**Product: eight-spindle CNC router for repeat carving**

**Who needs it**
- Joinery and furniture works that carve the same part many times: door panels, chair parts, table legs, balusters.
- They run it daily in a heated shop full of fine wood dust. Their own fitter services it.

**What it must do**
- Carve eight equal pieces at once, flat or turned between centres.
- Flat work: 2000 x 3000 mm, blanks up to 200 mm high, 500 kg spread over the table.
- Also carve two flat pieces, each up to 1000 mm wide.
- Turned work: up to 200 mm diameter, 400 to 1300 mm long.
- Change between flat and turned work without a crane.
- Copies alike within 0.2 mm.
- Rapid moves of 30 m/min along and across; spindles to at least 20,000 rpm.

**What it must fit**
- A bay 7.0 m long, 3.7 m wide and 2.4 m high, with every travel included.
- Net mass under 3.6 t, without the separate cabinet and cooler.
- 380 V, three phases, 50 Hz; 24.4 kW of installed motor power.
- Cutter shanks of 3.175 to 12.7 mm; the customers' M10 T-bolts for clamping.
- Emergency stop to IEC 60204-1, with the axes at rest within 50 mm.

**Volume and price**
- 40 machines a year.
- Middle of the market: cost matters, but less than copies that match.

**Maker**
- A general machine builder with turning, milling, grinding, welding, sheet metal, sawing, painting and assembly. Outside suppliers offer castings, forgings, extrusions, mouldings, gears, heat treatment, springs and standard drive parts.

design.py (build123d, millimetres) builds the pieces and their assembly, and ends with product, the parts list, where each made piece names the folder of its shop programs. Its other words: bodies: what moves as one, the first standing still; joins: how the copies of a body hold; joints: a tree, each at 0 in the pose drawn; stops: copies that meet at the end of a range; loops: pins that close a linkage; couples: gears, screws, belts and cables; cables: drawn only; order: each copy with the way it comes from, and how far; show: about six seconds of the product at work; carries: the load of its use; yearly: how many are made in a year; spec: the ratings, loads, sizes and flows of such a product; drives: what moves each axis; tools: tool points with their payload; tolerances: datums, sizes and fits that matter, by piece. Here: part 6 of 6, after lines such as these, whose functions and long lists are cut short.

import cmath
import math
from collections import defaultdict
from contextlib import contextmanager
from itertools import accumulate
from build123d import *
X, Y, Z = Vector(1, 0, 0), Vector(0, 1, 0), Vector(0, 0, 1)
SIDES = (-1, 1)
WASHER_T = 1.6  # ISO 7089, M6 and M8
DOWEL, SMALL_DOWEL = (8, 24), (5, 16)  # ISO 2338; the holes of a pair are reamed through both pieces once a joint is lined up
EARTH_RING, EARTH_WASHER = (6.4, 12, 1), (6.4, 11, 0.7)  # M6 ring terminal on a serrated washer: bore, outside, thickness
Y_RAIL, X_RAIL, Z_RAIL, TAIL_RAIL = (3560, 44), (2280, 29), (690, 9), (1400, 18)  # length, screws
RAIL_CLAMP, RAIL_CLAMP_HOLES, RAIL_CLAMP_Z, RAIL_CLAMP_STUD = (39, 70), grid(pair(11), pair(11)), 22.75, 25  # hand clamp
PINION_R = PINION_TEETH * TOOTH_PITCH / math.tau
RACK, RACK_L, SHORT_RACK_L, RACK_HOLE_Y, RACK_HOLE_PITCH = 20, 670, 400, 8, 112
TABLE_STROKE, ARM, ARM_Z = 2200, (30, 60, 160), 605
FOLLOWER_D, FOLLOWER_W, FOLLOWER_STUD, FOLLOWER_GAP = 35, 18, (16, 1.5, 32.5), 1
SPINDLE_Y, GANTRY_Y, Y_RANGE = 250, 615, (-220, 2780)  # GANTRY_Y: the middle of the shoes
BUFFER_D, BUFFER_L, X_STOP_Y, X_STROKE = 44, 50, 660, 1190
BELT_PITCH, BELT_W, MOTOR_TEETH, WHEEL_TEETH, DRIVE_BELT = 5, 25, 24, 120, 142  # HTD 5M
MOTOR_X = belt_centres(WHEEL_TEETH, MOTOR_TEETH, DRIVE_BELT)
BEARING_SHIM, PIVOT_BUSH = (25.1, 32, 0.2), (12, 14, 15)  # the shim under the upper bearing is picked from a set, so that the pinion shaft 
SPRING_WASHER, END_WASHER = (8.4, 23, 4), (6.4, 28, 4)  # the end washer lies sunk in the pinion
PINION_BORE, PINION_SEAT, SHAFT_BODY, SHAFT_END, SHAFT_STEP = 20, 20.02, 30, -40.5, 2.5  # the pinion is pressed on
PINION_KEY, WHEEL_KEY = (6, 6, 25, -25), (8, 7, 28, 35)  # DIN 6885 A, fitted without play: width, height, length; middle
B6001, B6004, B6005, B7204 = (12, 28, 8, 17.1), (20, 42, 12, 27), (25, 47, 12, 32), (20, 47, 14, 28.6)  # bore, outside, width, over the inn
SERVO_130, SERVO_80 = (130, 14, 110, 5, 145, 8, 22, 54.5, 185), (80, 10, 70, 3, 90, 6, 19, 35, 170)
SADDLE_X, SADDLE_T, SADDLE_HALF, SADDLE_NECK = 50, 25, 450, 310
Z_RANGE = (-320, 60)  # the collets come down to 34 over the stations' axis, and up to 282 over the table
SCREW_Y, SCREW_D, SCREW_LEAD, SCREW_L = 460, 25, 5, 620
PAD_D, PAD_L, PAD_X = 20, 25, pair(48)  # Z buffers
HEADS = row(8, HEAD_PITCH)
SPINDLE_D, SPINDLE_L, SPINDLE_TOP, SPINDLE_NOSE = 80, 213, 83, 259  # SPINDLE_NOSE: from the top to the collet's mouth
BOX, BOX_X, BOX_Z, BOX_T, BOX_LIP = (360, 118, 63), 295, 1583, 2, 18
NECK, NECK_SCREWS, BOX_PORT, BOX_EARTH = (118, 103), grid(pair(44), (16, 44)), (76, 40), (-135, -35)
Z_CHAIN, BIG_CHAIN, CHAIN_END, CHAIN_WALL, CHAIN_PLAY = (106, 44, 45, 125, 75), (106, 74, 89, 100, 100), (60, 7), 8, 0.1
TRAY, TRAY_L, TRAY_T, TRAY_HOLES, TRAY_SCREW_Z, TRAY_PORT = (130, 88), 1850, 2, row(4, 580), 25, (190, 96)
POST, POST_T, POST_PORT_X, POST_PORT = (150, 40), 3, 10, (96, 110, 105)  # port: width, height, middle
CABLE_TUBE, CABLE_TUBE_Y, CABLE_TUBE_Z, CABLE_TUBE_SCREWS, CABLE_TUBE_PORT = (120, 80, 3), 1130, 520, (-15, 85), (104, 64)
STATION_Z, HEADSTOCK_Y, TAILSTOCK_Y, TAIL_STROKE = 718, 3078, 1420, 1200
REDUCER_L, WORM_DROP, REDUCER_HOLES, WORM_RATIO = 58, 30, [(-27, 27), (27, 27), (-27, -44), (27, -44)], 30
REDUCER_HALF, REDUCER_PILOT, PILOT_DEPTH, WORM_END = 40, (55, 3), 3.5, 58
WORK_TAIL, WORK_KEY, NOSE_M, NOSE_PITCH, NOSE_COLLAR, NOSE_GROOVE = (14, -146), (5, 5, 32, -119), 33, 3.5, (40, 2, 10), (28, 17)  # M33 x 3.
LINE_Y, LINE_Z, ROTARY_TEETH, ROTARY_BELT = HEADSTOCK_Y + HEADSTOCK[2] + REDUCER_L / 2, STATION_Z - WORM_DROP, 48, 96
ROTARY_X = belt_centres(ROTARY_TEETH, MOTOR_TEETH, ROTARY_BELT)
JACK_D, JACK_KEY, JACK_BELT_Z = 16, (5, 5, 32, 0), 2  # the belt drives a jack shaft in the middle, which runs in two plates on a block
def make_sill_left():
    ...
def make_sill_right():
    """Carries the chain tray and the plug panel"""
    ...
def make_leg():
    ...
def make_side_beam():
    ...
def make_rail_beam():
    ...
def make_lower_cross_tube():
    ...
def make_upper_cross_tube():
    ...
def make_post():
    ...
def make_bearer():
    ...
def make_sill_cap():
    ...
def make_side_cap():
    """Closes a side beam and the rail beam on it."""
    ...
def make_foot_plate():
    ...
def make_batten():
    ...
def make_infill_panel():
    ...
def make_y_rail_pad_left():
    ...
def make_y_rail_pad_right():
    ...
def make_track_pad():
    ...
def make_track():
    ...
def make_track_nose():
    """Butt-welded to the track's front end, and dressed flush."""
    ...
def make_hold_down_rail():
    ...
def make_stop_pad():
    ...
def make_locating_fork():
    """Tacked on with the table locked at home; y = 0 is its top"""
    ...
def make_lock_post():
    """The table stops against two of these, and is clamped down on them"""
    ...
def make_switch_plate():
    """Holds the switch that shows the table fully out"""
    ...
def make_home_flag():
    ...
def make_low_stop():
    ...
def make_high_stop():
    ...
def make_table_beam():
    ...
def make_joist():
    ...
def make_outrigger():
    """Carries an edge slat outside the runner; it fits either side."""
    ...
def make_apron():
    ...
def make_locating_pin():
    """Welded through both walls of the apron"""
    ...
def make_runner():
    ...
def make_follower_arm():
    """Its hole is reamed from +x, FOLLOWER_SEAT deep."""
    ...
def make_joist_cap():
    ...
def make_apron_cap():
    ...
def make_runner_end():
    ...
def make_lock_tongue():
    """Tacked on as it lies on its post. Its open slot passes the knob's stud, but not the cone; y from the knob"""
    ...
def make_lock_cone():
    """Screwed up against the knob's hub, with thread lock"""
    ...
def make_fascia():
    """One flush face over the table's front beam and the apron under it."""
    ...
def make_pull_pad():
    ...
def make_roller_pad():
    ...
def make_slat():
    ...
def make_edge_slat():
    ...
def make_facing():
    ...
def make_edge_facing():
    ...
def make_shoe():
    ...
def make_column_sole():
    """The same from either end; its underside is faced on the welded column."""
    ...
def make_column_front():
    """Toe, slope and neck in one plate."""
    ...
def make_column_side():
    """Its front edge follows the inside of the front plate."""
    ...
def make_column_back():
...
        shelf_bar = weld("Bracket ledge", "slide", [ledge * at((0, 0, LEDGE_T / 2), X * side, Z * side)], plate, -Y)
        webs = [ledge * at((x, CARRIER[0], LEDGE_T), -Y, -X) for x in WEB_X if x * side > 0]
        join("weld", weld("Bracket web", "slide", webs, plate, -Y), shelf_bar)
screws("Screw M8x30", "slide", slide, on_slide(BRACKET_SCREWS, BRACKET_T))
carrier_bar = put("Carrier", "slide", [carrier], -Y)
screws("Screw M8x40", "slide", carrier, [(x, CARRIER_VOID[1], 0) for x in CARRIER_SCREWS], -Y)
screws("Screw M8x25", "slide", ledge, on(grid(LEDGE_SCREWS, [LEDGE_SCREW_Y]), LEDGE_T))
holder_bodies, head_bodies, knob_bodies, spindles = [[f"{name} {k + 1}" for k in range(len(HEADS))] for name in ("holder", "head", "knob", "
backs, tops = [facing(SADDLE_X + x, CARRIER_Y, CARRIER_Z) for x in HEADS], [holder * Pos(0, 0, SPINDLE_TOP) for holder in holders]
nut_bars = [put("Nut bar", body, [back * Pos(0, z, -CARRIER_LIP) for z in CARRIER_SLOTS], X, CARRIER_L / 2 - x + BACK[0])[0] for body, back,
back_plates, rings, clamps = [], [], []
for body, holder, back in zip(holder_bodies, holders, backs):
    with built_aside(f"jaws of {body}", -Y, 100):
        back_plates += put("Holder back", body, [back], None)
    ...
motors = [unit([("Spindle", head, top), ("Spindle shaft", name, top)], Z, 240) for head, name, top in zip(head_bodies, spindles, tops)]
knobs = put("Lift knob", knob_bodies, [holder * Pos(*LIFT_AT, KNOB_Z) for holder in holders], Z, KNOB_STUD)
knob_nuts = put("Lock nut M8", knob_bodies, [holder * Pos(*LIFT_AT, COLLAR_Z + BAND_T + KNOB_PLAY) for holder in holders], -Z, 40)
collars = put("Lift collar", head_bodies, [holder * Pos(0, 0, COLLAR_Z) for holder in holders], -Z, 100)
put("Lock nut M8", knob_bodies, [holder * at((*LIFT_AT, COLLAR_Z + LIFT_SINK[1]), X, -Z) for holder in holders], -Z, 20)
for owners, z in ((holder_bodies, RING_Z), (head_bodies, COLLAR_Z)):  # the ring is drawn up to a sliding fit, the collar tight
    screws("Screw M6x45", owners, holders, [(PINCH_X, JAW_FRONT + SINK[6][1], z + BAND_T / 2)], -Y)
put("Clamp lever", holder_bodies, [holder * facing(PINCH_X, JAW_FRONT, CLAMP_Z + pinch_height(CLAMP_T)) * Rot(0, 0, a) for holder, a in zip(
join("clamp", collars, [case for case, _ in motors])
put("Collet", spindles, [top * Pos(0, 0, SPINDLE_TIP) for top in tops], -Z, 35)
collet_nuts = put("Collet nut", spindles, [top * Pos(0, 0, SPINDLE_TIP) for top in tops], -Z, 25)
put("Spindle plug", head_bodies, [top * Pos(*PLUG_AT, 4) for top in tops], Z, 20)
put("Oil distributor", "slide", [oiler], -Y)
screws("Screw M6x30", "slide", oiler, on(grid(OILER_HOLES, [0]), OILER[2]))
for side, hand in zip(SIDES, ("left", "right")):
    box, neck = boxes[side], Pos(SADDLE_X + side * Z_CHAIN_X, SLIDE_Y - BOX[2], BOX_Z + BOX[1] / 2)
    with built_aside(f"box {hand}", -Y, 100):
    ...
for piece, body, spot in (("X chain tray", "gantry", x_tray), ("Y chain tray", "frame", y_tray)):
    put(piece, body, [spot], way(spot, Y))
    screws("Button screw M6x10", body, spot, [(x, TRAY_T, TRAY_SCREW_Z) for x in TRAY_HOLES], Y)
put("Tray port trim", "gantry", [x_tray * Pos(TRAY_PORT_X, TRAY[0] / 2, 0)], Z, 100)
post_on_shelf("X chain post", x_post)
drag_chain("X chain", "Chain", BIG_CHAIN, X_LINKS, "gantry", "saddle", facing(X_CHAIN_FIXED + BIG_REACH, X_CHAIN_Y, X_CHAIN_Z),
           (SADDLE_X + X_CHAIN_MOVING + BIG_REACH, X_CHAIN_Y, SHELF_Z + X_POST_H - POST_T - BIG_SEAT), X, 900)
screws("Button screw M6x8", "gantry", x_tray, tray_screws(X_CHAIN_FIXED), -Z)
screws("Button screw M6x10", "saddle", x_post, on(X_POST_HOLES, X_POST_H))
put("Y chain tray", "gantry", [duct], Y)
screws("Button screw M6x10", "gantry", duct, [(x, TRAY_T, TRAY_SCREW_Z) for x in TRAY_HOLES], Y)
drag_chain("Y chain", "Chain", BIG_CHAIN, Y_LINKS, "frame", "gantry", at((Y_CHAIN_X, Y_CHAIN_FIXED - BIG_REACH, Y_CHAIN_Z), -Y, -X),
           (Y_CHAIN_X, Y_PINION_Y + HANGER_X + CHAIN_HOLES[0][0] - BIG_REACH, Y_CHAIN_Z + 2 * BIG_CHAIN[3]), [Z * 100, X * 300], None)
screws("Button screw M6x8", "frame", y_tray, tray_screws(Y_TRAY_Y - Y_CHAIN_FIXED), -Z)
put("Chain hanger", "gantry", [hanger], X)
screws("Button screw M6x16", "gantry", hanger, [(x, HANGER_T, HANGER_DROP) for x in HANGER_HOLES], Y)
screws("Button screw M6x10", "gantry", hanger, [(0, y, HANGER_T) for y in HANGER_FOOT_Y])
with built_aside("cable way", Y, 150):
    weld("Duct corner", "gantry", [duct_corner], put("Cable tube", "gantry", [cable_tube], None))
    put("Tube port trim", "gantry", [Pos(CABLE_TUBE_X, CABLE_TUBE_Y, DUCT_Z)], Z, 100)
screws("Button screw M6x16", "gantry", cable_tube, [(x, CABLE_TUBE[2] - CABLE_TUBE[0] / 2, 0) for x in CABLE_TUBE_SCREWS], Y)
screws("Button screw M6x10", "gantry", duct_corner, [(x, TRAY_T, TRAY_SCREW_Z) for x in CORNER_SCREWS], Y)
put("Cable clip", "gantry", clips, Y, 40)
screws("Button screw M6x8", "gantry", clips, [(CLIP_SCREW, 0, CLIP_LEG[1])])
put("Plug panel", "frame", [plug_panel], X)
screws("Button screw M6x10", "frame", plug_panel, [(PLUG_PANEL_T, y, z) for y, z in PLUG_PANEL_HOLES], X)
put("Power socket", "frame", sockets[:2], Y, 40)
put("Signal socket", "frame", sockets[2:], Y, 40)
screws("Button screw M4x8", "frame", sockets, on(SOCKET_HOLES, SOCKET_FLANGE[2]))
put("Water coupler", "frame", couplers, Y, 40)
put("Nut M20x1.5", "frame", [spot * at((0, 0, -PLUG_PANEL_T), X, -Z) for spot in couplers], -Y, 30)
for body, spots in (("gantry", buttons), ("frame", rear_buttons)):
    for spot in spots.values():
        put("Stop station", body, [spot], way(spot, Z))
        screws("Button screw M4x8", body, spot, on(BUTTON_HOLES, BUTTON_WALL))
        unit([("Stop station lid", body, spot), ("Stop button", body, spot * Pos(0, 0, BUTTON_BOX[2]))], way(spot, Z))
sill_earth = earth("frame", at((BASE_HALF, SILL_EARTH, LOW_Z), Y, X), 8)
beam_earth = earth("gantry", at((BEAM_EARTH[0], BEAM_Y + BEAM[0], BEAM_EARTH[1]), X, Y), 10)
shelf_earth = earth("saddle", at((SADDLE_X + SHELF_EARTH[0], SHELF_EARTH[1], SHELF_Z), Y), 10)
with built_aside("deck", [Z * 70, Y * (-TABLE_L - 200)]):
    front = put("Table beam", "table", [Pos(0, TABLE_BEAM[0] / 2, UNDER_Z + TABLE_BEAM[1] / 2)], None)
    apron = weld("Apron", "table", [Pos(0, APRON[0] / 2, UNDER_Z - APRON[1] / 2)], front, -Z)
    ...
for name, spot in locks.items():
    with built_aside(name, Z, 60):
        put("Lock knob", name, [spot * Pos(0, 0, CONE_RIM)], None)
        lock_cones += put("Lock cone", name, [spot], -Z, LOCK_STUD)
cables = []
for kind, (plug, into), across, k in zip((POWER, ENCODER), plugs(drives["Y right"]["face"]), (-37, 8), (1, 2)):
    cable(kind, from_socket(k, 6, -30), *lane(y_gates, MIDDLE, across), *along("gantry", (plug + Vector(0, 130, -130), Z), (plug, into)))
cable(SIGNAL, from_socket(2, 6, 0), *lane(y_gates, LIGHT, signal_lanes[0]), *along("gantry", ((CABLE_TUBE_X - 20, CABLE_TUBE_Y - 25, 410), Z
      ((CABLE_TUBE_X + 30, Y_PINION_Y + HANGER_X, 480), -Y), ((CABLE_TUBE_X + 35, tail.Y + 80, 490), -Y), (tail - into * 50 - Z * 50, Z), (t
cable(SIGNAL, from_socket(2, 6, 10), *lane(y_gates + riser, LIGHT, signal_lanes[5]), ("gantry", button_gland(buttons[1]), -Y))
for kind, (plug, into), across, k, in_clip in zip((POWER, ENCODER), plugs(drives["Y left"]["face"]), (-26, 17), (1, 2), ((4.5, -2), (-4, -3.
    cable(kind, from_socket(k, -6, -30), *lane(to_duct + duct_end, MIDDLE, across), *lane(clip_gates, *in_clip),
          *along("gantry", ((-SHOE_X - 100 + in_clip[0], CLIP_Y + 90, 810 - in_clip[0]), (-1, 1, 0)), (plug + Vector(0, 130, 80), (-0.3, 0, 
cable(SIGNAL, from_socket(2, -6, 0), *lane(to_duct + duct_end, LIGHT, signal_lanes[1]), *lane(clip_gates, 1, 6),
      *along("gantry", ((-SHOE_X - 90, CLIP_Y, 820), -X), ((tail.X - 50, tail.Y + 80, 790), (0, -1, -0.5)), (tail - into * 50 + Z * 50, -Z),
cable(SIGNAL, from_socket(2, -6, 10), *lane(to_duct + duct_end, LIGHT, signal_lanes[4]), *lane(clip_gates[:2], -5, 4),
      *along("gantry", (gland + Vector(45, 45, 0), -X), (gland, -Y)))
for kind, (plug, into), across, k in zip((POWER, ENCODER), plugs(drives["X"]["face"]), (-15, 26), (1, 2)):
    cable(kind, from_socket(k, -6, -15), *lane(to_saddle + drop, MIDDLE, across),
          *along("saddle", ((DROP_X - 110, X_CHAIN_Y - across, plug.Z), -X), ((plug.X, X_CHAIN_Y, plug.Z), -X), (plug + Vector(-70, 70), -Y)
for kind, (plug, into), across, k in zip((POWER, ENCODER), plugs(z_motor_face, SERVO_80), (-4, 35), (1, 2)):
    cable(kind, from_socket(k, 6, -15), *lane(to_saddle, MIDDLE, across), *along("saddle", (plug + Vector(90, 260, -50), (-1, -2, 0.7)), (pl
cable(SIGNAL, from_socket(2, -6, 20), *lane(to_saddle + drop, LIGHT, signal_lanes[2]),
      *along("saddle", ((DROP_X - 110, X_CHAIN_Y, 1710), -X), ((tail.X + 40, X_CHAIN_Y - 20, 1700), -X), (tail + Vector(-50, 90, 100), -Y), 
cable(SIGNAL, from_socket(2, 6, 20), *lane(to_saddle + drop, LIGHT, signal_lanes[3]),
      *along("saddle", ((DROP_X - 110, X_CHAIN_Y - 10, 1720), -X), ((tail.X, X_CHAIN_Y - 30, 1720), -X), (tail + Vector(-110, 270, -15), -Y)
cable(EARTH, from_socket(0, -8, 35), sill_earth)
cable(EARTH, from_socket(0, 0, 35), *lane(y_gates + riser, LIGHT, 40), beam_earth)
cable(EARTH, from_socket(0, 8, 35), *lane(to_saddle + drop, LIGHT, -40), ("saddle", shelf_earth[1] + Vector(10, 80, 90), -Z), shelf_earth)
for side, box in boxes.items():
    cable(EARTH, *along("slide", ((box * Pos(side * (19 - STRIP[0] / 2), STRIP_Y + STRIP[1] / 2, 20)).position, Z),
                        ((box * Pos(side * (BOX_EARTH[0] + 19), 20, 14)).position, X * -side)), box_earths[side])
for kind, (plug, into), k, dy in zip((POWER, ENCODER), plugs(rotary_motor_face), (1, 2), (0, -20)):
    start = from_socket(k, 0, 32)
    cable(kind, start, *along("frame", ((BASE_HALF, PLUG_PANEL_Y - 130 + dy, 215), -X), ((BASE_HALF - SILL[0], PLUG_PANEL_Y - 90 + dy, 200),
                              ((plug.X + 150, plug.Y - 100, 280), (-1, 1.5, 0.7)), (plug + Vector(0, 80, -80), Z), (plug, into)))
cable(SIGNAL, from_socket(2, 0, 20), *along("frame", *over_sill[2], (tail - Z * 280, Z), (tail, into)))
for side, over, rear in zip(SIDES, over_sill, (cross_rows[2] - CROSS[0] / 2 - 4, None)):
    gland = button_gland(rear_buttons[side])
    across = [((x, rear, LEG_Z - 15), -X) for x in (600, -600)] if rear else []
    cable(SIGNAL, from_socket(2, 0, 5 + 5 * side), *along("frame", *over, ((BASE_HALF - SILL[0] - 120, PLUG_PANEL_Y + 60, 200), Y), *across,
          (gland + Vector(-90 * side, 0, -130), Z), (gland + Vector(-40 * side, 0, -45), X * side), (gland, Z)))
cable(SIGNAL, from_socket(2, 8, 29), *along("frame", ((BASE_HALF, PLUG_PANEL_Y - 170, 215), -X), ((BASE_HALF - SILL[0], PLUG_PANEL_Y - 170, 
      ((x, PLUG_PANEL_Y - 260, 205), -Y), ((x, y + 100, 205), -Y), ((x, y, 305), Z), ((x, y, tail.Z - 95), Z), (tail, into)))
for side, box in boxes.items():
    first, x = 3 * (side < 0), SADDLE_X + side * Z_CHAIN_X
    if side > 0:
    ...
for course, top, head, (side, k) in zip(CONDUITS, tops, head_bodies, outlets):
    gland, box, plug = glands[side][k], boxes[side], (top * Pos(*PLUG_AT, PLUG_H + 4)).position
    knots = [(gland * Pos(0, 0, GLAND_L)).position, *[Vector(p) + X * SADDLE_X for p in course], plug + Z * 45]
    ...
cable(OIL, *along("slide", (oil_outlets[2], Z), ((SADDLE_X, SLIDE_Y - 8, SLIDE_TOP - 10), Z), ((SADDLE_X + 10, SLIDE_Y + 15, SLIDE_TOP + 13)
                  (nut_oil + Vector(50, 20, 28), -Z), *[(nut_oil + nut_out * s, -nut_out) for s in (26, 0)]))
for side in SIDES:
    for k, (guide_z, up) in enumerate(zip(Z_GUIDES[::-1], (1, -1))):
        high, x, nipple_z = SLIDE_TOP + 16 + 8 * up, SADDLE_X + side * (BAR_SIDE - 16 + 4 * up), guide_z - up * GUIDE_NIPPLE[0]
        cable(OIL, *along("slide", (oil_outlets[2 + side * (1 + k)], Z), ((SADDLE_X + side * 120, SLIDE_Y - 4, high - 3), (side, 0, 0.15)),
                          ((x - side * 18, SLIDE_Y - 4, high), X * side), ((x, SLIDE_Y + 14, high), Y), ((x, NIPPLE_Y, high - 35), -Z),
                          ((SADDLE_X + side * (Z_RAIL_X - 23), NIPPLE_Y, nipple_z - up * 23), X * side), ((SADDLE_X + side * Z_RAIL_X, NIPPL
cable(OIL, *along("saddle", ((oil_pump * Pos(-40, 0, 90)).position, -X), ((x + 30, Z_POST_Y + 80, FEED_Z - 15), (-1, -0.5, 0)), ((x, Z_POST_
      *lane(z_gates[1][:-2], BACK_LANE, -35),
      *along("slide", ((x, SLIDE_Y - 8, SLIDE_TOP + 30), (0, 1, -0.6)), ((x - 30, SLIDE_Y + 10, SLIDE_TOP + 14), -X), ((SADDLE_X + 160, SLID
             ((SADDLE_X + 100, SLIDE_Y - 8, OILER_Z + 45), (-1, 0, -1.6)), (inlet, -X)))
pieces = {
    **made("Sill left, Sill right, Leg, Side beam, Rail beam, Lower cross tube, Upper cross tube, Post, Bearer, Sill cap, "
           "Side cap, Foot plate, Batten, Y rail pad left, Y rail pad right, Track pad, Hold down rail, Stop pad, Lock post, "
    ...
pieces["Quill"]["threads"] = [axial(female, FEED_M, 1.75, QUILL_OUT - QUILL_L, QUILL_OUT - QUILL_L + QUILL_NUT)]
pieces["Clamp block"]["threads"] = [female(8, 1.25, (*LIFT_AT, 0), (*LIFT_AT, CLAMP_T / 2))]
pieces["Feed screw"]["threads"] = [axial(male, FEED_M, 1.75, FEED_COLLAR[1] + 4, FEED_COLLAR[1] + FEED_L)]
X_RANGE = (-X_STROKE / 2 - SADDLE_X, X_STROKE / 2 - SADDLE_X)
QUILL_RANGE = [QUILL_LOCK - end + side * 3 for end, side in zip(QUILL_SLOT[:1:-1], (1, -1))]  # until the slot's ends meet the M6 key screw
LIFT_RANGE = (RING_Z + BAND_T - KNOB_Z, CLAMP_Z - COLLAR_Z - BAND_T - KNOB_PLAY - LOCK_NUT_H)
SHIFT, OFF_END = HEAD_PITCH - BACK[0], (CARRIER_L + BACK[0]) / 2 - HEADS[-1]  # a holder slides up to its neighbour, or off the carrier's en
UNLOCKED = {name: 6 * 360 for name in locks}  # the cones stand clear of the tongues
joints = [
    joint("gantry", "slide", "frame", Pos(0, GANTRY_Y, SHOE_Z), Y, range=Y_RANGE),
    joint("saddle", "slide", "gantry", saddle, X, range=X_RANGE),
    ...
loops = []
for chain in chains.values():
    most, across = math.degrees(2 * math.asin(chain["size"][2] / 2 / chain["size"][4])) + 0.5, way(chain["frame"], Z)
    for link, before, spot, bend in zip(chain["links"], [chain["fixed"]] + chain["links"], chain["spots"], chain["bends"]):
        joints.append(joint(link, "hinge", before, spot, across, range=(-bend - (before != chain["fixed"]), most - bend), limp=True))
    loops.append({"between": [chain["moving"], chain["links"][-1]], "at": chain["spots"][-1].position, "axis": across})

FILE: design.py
stops_met = [
    *[{"joint": "gantry", "at": end, "between": [shoe_names[1], buffer]} for end, buffer in zip(Y_RANGE, y_buffers[1])],
    *[{"joint": "saddle", "at": end, "between": [shelf_name[0], buffer]} for end, buffer in zip(X_RANGE, x_buffers)],
    *[{"joint": "slide", "at": end, "between": [face[0], pads[0]]} for end, face, pads in zip(Z_RANGE, (nut_block, top_name), (low_pads, high_pads))],
    *[{"joint": "tailstocks", "at": end, "between": [tail_bar[0], buffer]} for end, buffer in zip((0, TAIL_STROKE), tail_buffers)],
    *[{"joint": name, "at": end, "between": [quill, screw]} for name, quill, screw in zip(quill_bodies, quills, key_screws) for end in QUILL_RANGE],
    *[{"joint": name, "at": side * SHIFT, "between": [back_plates[k], back_plates[k + side]]} for k, name in enumerate(holder_bodies) for side in SIDES if 0 <= k + side < len(HEADS)],
    *[{"joint": name, "at": end, "between": [a, b]} for end, *faces in zip(LIFT_RANGE, (knobs, knob_nuts), (rings, clamps)) for name, a, b in zip(head_bodies, *faces)],
    {"joint": "table", "at": 0, "between": [runner_ends[0], lock_posts[0]]},
    {"joint": "table", "at": TABLE_STROKE, "between": [arms[0], table_buffers[0]]},
]
reamed_together = [[through, piece] for through, others in {
    "Column sole": ["Shoe"], "Drive plate": ["Shoe"], "Column head": ["Beam seat"], "Drive lid": ["Drive case"],
    "Saddle": ["Z rib", "Foot block"], "Top plate": ["Saddle"], "Motor seat": ["Top plate"], "Holder back": ["Guide ring", "Clamp block"],
    "Headstock beam": ["Headstock"], "Tailstock beam": ["Tailstock"], "Bearing plate": ["Jack block"], "Rotary motor plate": ["Jack block"],
}.items() for piece in others]
PINION_TURN = math.degrees(1 / PINION_R)  # degrees a mm

couples = [
    *[{"follows": f"{name} pinion", "drive": axis, "ratio": hand * PINION_TURN, "between": [drives[name]["pinion"], rack], "unit": True}
      for name, axis, hand, rack in (("Y left", "gantry", -1, y_racks[-1]), ("Y right", "gantry", 1, y_racks[1]), ("X", "saddle", -1, x_rack))],
    *[{"follows": f"{name} motor", "drive": f"{name} pinion", "between": [d["pulley"], d["wheel"]], "belt": d["belt"]} for name, d in drives.items()],
    {"follows": "Z screw", "drive": "slide", "ratio": -360 / SCREW_LEAD, "between": ball_screw, "unit": True},
    {"follows": "line shaft", "drive": stations[0], "ratio": WORM_RATIO, "between": reducers[stations[0]][:0:-1], "unit": True},
    *[{"follows": name, "drive": "line shaft", "ratio": 1 / WORM_RATIO, "between": reducers[name][1:], "unit": True} for name in stations[1:]],
    *[{"follows": name, "drive": wheel, "ratio": -1.75 / 360, "between": [quill, screw]} for name, wheel, quill, screw in zip(quill_bodies, wheel_bodies, quills, feed_screws)],
    *[{"follows": name, "drive": knob, "ratio": 1.25 / 360, "between": [clamp, screw]} for name, knob, clamp, screw in zip(head_bodies, knob_bodies, clamps, knobs)],
    {"follows": "rotary motor", "drive": "line shaft", "between": [rotary_pulley, line_pulley[0]], "belt": rotary_belt[0]},
]
# A rack drive gives 6 N m x 5 / 23.9 mm x 0.9 = 1130 N; its driver allows twice that at peak, which the mesh spring holds.
# Z gives 2.39 N m x 2 pi / 5 mm x 0.9 = 2700 N; its lowest 100 mm serve the stations. For work on the table, the controller's limit stands 2 mm over it,
# reckoned from the lowest cutter's tip; it is lifted only while the table-out switch is on and the heads stand behind the table.
# A limit on the gantry then keeps them there until they are up again.
# Each station has its reducer's 20 N m, and its clutch slips at 40; the servo's 6 N m x 60 x 0.65 = 234 N m covers all eight.
driven = [
    {"joint": "gantry", "by": drives["Y right"]["motor"], "rated": 2260, "peak": 4520, "speed": 583},
    {"joint": "saddle", "by": drives["X"]["motor"], "rated": 1130, "peak": 2260, "speed": 583},
    {"joint": "slide", "by": z_motor, "rated": 2700, "peak": 8100, "speed": 250, "brake": True},
    {"joint": stations[0], "by": rotary_motor, "rated": 20, "peak": 40, "speed": 250},  # the other seven follow the line shaft
    *[{"joint": name, "by": motor, "rated": 0.88, "peak": 1.3, "speed": 144000} for name, motor in zip(spindles, motors)],
]


def spinning(turns):
    return {name: 360 * turns for name in spindles}


def rolled(chain, travel):
    ahead = way(chain["frame"], X).dot({"gantry": Y, "saddle": X, "slide": Z}[chain["moving"]])
    bends = chain_bends(chain_pivots(chain["size"], len(chain["links"]), chain["end"] + ahead * travel))
    return {link: round(now - drawn, 3) for k, (link, drawn, now) in enumerate(zip(chain["links"][:-1], chain["bends"], bends)) if k != 1}


def run(*stages):
    now, steps = defaultdict(float), []
    for goal, seconds in stages:
        start, rolling = now.copy(), [chain for chain in chains.values() if chain["moving"] in goal]
        count = max([1] + [math.ceil(3 * abs(goal[chain["moving"]] - start[chain["moving"]]) / chain["size"][2]) for chain in rolling])
        for k in range(1, count + 1):
            move = {name: round(start[name] + (value - start[name]) * k / count, 2) for name, value in goal.items()}
            for chain in rolling:
                move.update(rolled(chain, move[chain["moving"]]))
            now.update(move)
            steps.append({"move": move, "seconds": round(seconds / count, 4), "steady": count > 1})
    return steps


def copies(piece, shape):
    return [spot * shape for spot in places[piece]]


if __name__ == "__main__":
    assembly = Compound(children=[
        *copies("Sill left", make_sill_left()),  # Sill left
        *copies("Sill right", make_sill_right()),  # Sill right
        *copies("Leg", make_leg()),  # Leg
        *copies("Side beam", make_side_beam()),  # Side beam
        *copies("Rail beam", make_rail_beam()),  # Rail beam
        *copies("Lower cross tube", make_lower_cross_tube()),  # Lower cross tube
        *copies("Upper cross tube", make_upper_cross_tube()),  # Upper cross tube
        *copies("Post", make_post()),  # Post
        *copies("Bearer", make_bearer()),  # Bearer
        *copies("Sill cap", make_sill_cap()),  # Sill cap
        *copies("Side cap", make_side_cap()),  # Side cap
        *copies("Foot plate", make_foot_plate()),  # Foot plate
        *copies("Batten", make_batten()),  # Batten
        *copies("Y rail pad left", make_y_rail_pad_left()),  # Y rail pad left
        *copies("Y rail pad right", make_y_rail_pad_right()),  # Y rail pad right
        *copies("Track pad", make_track_pad()),  # Track pad
        *copies("Hold down rail", make_hold_down_rail()),  # Hold down rail
        *copies("Stop pad", make_stop_pad()),  # Stop pad
        *copies("Lock post", make_lock_post()),  # Lock post
        *copies("Locating fork", make_locating_fork()),  # Locating fork
        *copies("Switch plate", make_switch_plate()),  # Switch plate
        *copies("Home flag", make_home_flag()),  # Home flag
        *copies("Tail rail pad", make_tail_rail_pad()),  # Tail rail pad
        *copies("Riser", make_riser()),  # Riser
        *copies("High stop", make_high_stop()),  # High stop
        *copies("Table beam", make_table_beam()),  # Table beam
        *copies("Joist", make_joist()),  # Joist
        *copies("Outrigger", make_outrigger()),  # Outrigger
        *copies("Apron", make_apron()),  # Apron
        *copies("Runner", make_runner()),  # Runner
        *copies("Joist cap", make_joist_cap()),  # Joist cap
        *copies("Apron cap", make_apron_cap()),  # Apron cap
        *copies("Runner end", make_runner_end()),  # Runner end
        *copies("Lock tongue", make_lock_tongue()),  # Lock tongue
        *copies("Follower arm", make_follower_arm()),  # Follower arm
        *copies("Fascia", make_fascia()),  # Fascia
        *copies("Roller pad", make_roller_pad()),  # Roller pad
        *copies("Beam", make_beam()),  # Beam
        *copies("Beam cap", make_beam_cap()),  # Beam cap
        *copies("Beam seat", make_beam_seat()),  # Beam seat
        *copies("X rail pad", make_x_rail_pad()),  # X rail pad
        *copies("X rack pad", make_x_rack_pad()),  # X rack pad
        *copies("Shoe", make_shoe()),  # Shoe
        *copies("Column sole", make_column_sole()),  # Column sole
        *copies("Column side", make_column_side()),  # Column side
        *copies("Column front", make_column_front()),  # Column front
        *copies("Column back", make_column_back()),  # Column back
        *copies("Column head", make_column_head()),  # Column head
        *copies("Column gusset", make_column_gusset()),  # Column gusset
        *copies("Drive plate", make_drive_plate()),  # Drive plate
        *copies("Bracket plate", make_bracket_plate()),  # Bracket plate
        *copies("Bracket ledge", make_bracket_ledge()),  # Bracket ledge
        *copies("Bracket web", make_bracket_web()),  # Bracket web
        *copies("Headstock beam", make_headstock_beam()),  # Headstock beam
        *copies("Tailstock beam", make_tailstock_beam()),  # Tailstock beam
        *copies("Chain hanger", make_chain_hanger()),  # Chain hanger
        *copies("Cable tube", make_cable_tube()),  # Cable tube
        *copies("Plug panel", make_plug_panel()),  # Plug panel
        *copies("Low stop", make_low_stop()),  # Low stop
        *copies("Z chain post left", make_z_chain_post_left()),  # Z chain post left
        *copies("Z chain post right", make_z_chain_post_right()),  # Z chain post right
        *copies("X chain post", make_x_chain_post()),  # X chain post
        *copies("Post foot", make_post_foot()),  # Post foot
        *copies("Junction box left", make_junction_box_left()),  # Junction box left
        *copies("Junction box right", make_junction_box_right()),  # Junction box right
        *copies("Box lid", make_box_lid()),  # Box lid
        *copies("Box neck", make_box_neck()),  # Box neck
        *copies("X chain tray", make_x_chain_tray()),  # X chain tray
        *copies("Y chain tray", make_y_chain_tray()),  # Y chain tray
        *copies("Duct corner", make_duct_corner()),  # Duct corner
        *copies("Belt guard", make_belt_guard()),  # Belt guard
        *copies("Shaft guard", make_shaft_guard()),  # Shaft guard
        *copies("Line guard", make_line_guard()),  # Line guard
        *copies("Infill panel", make_infill_panel()),  # Infill panel
        *copies("Pull pad", make_pull_pad()),  # Pull pad
        *copies("Locating pin", make_locating_pin()),  # Locating pin
        *copies("Track", make_track()),  # Track
        *copies("Track nose", make_track_nose()),  # Track nose
        *copies("Spring lug", make_spring_lug()),  # Spring lug
        *copies("Nut bar", make_nut_bar()),  # Nut bar
        *copies("Tail cap", make_tail_cap()),  # Tail cap
        *copies("Lock cone", make_lock_cone()),  # Lock cone
        *copies("Z flag", make_z_flag()),  # Z flag
        *copies("Pinion shaft", make_pinion_shaft()),  # Pinion shaft
        *copies("Work shaft", make_work_shaft()),  # Work shaft
        *copies("Jack shaft", make_jack_shaft()),  # Jack shaft
        *copies("Line shaft", make_line_shaft()),  # Line shaft
        *copies("Quill", make_quill()),  # Quill
        *copies("Feed screw", make_feed_screw()),  # Feed screw
        *copies("Mesh spring", make_mesh_spring()),  # Mesh spring
        *copies("Headstock", make_headstock()),  # Headstock
        *copies("Tailstock", make_tailstock()),  # Tailstock
        *copies("Saddle", make_saddle()),  # Saddle
        *copies("Shelf", make_shelf()),  # Shelf
        *copies("Z rib", make_z_rib()),  # Z rib
        *copies("Top plate", make_top_plate()),  # Top plate
        *copies("Motor seat", make_motor_seat()),  # Motor seat
        *copies("Slide", make_slide()),  # Slide
        *copies("Block bar", make_block_bar()),  # Block bar
        *copies("Drive case", make_drive_case()),  # Drive case
        *copies("Drive lid", make_drive_lid()),  # Drive lid
        *copies("Motor plate", make_motor_plate()),  # Motor plate
        *copies("Nut block", make_nut_block()),  # Nut block
        *copies("Foot block", make_foot_block()),  # Foot block
        *copies("Holder back", make_holder_back()),  # Holder back
        *copies("Guide ring", make_guide_ring()),  # Guide ring
        *copies("Clamp block", make_clamp_block()),  # Clamp block
        *copies("Lift collar", make_lift_collar()),  # Lift collar
        *copies("Jack block", make_jack_block()),  # Jack block
        *copies("Bearing plate", make_bearing_plate()),  # Bearing plate
        *copies("Rotary motor plate", make_rotary_motor_plate()),  # Rotary motor plate
        *copies("Carrier", make_carrier()),  # Carrier
        *copies("Slat", make_slat()),  # Slat
        *copies("Edge slat", make_edge_slat()),  # Edge slat
        *copies("Facing", make_facing()),  # Facing
        *copies("Edge facing", make_edge_facing()),  # Edge facing
        *copies("Y rail", make_rail(Y_RAIL)),  # Y rail
        *copies("X rail", make_rail(X_RAIL)),  # X rail
        *copies("Z rail", make_rail(Z_RAIL)),  # Z rail
        *copies("Tail rail", make_rail(TAIL_RAIL)),  # Tail rail
        *copies("Guide block", make_guide_block()),  # Guide block
        *copies("Rack", make_rack(RACK_L)),  # Rack
        *copies("Short rack", make_rack(SHORT_RACK_L)),  # Short rack
        *copies("Pinion", make_pinion()),  # Pinion
        *copies("Motor pulley", make_pulley(MOTOR_TEETH, SERVO_130[6], 36, MOTOR_KEY)),  # Motor pulley
        *copies("Drive pulley", make_pulley(WHEEL_TEETH, SHAFT_BODY, 50, WHEEL_KEY)),  # Drive pulley
        *copies("Line pulley", make_pulley(ROTARY_TEETH, JACK_D, 36, JACK_KEY)),  # Line pulley
        *copies("Drive belt", make_belt(WHEEL_TEETH, DRIVE_BELT, MOTOR_X)),  # Drive belt
        *copies("Rotary belt", make_belt(ROTARY_TEETH, ROTARY_BELT, ROTARY_X)),  # Rotary belt
        *copies("Servo 130", make_servo(SERVO_130)),  # Servo 130
        *copies("Servo 130 rotor", make_servo_rotor(SERVO_130)),  # Servo 130 rotor
        *copies("Servo 80", make_servo(SERVO_80)),  # Servo 80
        *copies("Servo 80 rotor", make_servo_rotor(SERVO_80)),  # Servo 80 rotor
        *copies("Ball screw", make_ball_screw()),  # Ball screw
        *copies("Ball nut", make_ball_nut()),  # Ball nut
        *copies("Coupling", make_coupling()),  # Coupling
        *copies("Buffer", make_buffer(BUFFER_D, BUFFER_L, 10, 18)),  # Buffer
        *copies("Z buffer", make_buffer(PAD_D, PAD_L, 6, 14)),  # Z buffer
        *copies("Levelling foot", make_levelling_foot()),  # Levelling foot
        *copies("Roller fork", make_roller_fork()),  # Roller fork
        *copies("Roller", make_roller()),  # Roller
        *copies("Follower stud", make_follower_stud()),  # Follower stud
        *copies("Follower ring", make_ring(26.1, FOLLOWER_D, FOLLOWER_W)),  # Follower ring
        *copies("Lock knob", make_star_knob()),  # Lock knob
        *copies("Clamp lever", make_lever(6, 50, 63)),  # Clamp lever
        *copies("Quill lever", make_lever(6, 20, 45)),  # Quill lever
        *copies("Rail clamp", make_rail_clamp()),  # Rail clamp
        *copies("Rail clamp lever", make_lever(8, RAIL_CLAMP_STUD, 63)),  # Rail clamp lever
        *copies("Spindle", make_spindle()),  # Spindle
        *copies("Spindle shaft", make_spindle_shaft()),  # Spindle shaft
        *copies("Collet", make_collet()),  # Collet
        *copies("Collet nut", make_collet_nut()),  # Collet nut
        *copies("Spindle plug", make_spindle_plug()),  # Spindle plug
        *copies("Lift knob", make_lift_knob()),  # Lift knob
        *copies("Reducer case", make_reducer()),  # Reducer case
        *copies("Worm wheel", make_worm_wheel()),  # Worm wheel
        *copies("Worm", make_worm((WORM_END, WORM_END))),  # Worm
        *copies("End worm", make_worm((WORM_END, WORM_HALF))),  # End worm
        *copies("Reducer cap", make_reducer_cap()),  # Reducer cap
        *copies("Line coupling", make_line_coupling()),  # Line coupling
        *copies("Chuck", make_chuck()),  # Chuck
        *copies("Live centre", make_live_centre()),  # Live centre
        *copies("Centre point", make_centre_point()),  # Centre point
        *copies("Handwheel", make_handwheel()),  # Handwheel
        *copies("Chain link", make_chain_piece(BIG_CHAIN)),  # Chain link
        *copies("Chain fixed end", make_chain_piece(BIG_CHAIN, eye=False)),  # Chain fixed end
        *copies("Chain moving end", make_chain_piece(BIG_CHAIN, pin=False)),  # Chain moving end
        *copies("Z chain link", make_chain_piece(Z_CHAIN)),  # Z chain link
        *copies("Z chain fixed end", make_chain_piece(Z_CHAIN, eye=False)),  # Z chain fixed end
        *copies("Z chain moving end", make_chain_piece(Z_CHAIN, pin=False)),  # Z chain moving end
        *copies("Conduit gland", make_conduit_gland()),  # Conduit gland
        *copies("Terminal strip", make_terminal_strip()),  # Terminal strip
        *copies("Manifold", make_manifold()),  # Manifold
        *copies("Cable clip", make_cable_clip()),  # Cable clip
        *copies("Oil distributor", make_oil_distributor()),  # Oil distributor
        *copies("Oil pump", make_oil_pump()),  # Oil pump
        *copies("Home switch", make_home_switch()),  # Home switch
        *copies("Stop station", make_stop_station()),  # Stop station
        *copies("Stop station lid", make_stop_station_lid()),  # Stop station lid
        *copies("Stop button", make_stop_button()),  # Stop button
        *copies("Power socket", make_socket()),  # Power socket
        *copies("Signal socket", make_socket()),  # Signal socket
        *copies("Ring terminal", make_ring_terminal()),  # Ring terminal
        *copies("Serrated washer M6", make_ring(*EARTH_WASHER)),  # Serrated washer M6
        *copies("Box port trim", make_edge_trim(BOX_PORT, BOX_T)),  # Box port trim
        *copies("Post port trim", make_edge_trim(POST_PORT, POST_T)),  # Post port trim
        *copies("Tray port trim", make_edge_trim(TRAY_PORT, TRAY_T)),  # Tray port trim
        *copies("Tube port trim", make_edge_trim(CABLE_TUBE_PORT, TRAY_T)),  # Tube port trim
        *copies("Water coupler", make_water_coupler()),  # Water coupler
        *copies("Shoulder screw 12x70", make_shoulder_screw()),  # Shoulder screw 12x70
        *copies("Dowel 5x16", make_dowel(SMALL_DOWEL)),  # Dowel 5x16
        *copies("Dowel 8x24", make_dowel(DOWEL)),  # Dowel 8x24
        *copies("Disc spring", make_disc_spring()),  # Disc spring
        *copies("Pivot bush", make_ring(*PIVOT_BUSH)),  # Pivot bush
        *copies("Bearing shim", make_ring(*BEARING_SHIM)),  # Bearing shim
        *copies("Key 8x7x28", make_key(WHEEL_KEY)),  # Key 8x7x28
        *copies("Key 6x6x25", make_key(PINION_KEY)),  # Key 6x6x25

        *copies("Key 5x5x32", make_key(WORK_KEY)),  # Key 5x5x32
        *copies("End washer", make_end_washer()),  # End washer
        *copies("Spring washer", make_ring(*SPRING_WASHER)),  # Spring washer
        *copies("Washer M6", make_ring(6.4, 12, WASHER_T)),  # Washer M6
        *copies("Washer M8", make_ring(8.4, 16, WASHER_T)),  # Washer M8
        *copies("Nut M20", make_nut(20, 30, 18)),  # Nut M20
        *copies("Nut M12x1", make_nut(12, 17, 4)),  # Nut M12x1
        *copies("Nut M32", make_nut(32, 36, 4)),  # Nut M32
        *copies("Nut M20x1.5", make_nut(20, 24, 3)),  # Nut M20x1.5
        *copies("Lock nut M8", make_lock_nut()),  # Lock nut M8
        *copies("Clinch nut M4", make_clinch_nut()),  # Clinch nut M4
        *copies("Circlip", make_circlip()),  # Circlip
        *copies("Shaft nut M20", make_shaft_nut(20, 32, 9.6)),  # Shaft nut M20
        *copies("Shaft nut M25", make_shaft_nut(25, 38, 10.5)),  # Shaft nut M25
        *copies("Bearing 6001 outer ring", make_outer_ring(B6001)),  # Bearing 6001 outer ring
        *copies("Bearing 6001 inner ring", make_inner_ring(B6001)),  # Bearing 6001 inner ring
        *copies("Bearing 6004 outer ring", make_outer_ring(B6004)),  # Bearing 6004 outer ring
        *copies("Bearing 6004 inner ring", make_inner_ring(B6004)),  # Bearing 6004 inner ring
        *copies("Bearing 6005 outer ring", make_outer_ring(B6005)),  # Bearing 6005 outer ring
        *copies("Bearing 6005 inner ring", make_inner_ring(B6005)),  # Bearing 6005 inner ring
        *copies("Bearing 7204 outer ring", make_outer_ring(B7204)),  # Bearing 7204 outer ring
        *copies("Bearing 7204 inner ring", make_inner_ring(B7204)),  # Bearing 7204 inner ring
        *copies("Button screw M4x8", make_button_screw(4, 8)),  # Button screw M4x8
        *copies("Button screw M6x8", make_button_screw(6, 8)),  # Button screw M6x8
        *copies("Button screw M6x10", make_button_screw(6, 10)),  # Button screw M6x10
        *copies("Button screw M6x16", make_button_screw(6, 16)),  # Button screw M6x16
        *copies("Flush screw M5x12", make_flush_screw(5, 12)),  # Flush screw M5x12
        *copies("Flush screw M6x16", make_flush_screw(6, 16)),  # Flush screw M6x16
        *copies("Screw M5x16", make_cap_screw(5, 16)),  # Screw M5x16
        *copies("Screw M6x20", make_cap_screw(6, 20)),  # Screw M6x20
        *copies("Screw M6x25", make_cap_screw(6, 25)),  # Screw M6x25
        *copies("Screw M6x30", make_cap_screw(6, 30)),  # Screw M6x30
        *copies("Screw M6x35", make_cap_screw(6, 35)),  # Screw M6x35
        *copies("Screw M6x40", make_cap_screw(6, 40)),  # Screw M6x40
        *copies("Screw M6x45", make_cap_screw(6, 45)),  # Screw M6x45
        *copies("Screw M6x70", make_cap_screw(6, 70)),  # Screw M6x70
        *copies("Screw M8x12", make_cap_screw(8, 12)),  # Screw M8x12
        *copies("Screw M8x20", make_cap_screw(8, 20)),  # Screw M8x20
        *copies("Screw M8x25", make_cap_screw(8, 25)),  # Screw M8x25
        *copies("Screw M8x30", make_cap_screw(8, 30)),  # Screw M8x30
        *copies("Screw M8x35", make_cap_screw(8, 35)),  # Screw M8x35
        *copies("Screw M8x40", make_cap_screw(8, 40)),  # Screw M8x40
        *copies("Screw M8x55", make_cap_screw(8, 55)),  # Screw M8x55
        *copies("Screw M8x65", make_cap_screw(8, 65)),  # Screw M8x65
        *copies("Screw M8x80", make_cap_screw(8, 80)),  # Screw M8x80
        *copies("Screw M10x25", make_cap_screw(10, 25)),  # Screw M10x25
        *copies("Screw M10x30", make_cap_screw(10, 30)),  # Screw M10x30
        *copies("Screw M10x40", make_cap_screw(10, 40)),  # Screw M10x40
        *copies("Set screw M6x6", make_set_screw(6, 6)),  # Set screw M6x6
        *copies("Set screw M6x10", make_set_screw(6, 10)),  # Set screw M6x10
        *copies("Set screw M6x16", make_set_screw(6, 16)),  # Set screw M6x16
    ])

product = {
    "name": "Eight-spindle gantry router with removable table",
    "yearly": 40,
    "pieces": pieces,
    "bodies": dict(bodies),
    "joins": joins,
    "joints": joints,
    "stops": stops_met,
    "couples": couples,
    "drives": driven,
    "tools": [{"on": nut, "at": (top * Pos(0, 0, -SPINDLE_NOSE)).position, "payload_kg": 0.3} for nut, top in zip(collet_nuts, tops)],
    "loops": loops,
    "cables": cables,
    "order": order,
    "tolerances": {"together": reamed_together},
    "carries": [{"on": facings, "newtons": 5000}],
    "show": run(
        ({"gantry": 450, "saddle": -170, "slide": -170, **spinning(2)}, 1),
        ({"gantry": 900, "saddle": 70, "slide": -190, **spinning(4)}, 0.8),
        ({"gantry": 1350, "saddle": -170, "slide": -170, **spinning(6)}, 0.8),
        ({"gantry": 1800, "saddle": -SADDLE_X, "slide": 20, **UNLOCKED}, 0.8),
        ({"gantry": 2250, "table": TABLE_STROKE}, 1.2),
        ({"slide": -300, **spinning(7)}, 0.6),
        ({"gantry": 2650, stations[0]: -360, **spinning(10)}, 1.2),
    ),
    "spec": {"grams": 3270000, "volts": 380, "watts": 24400},
}
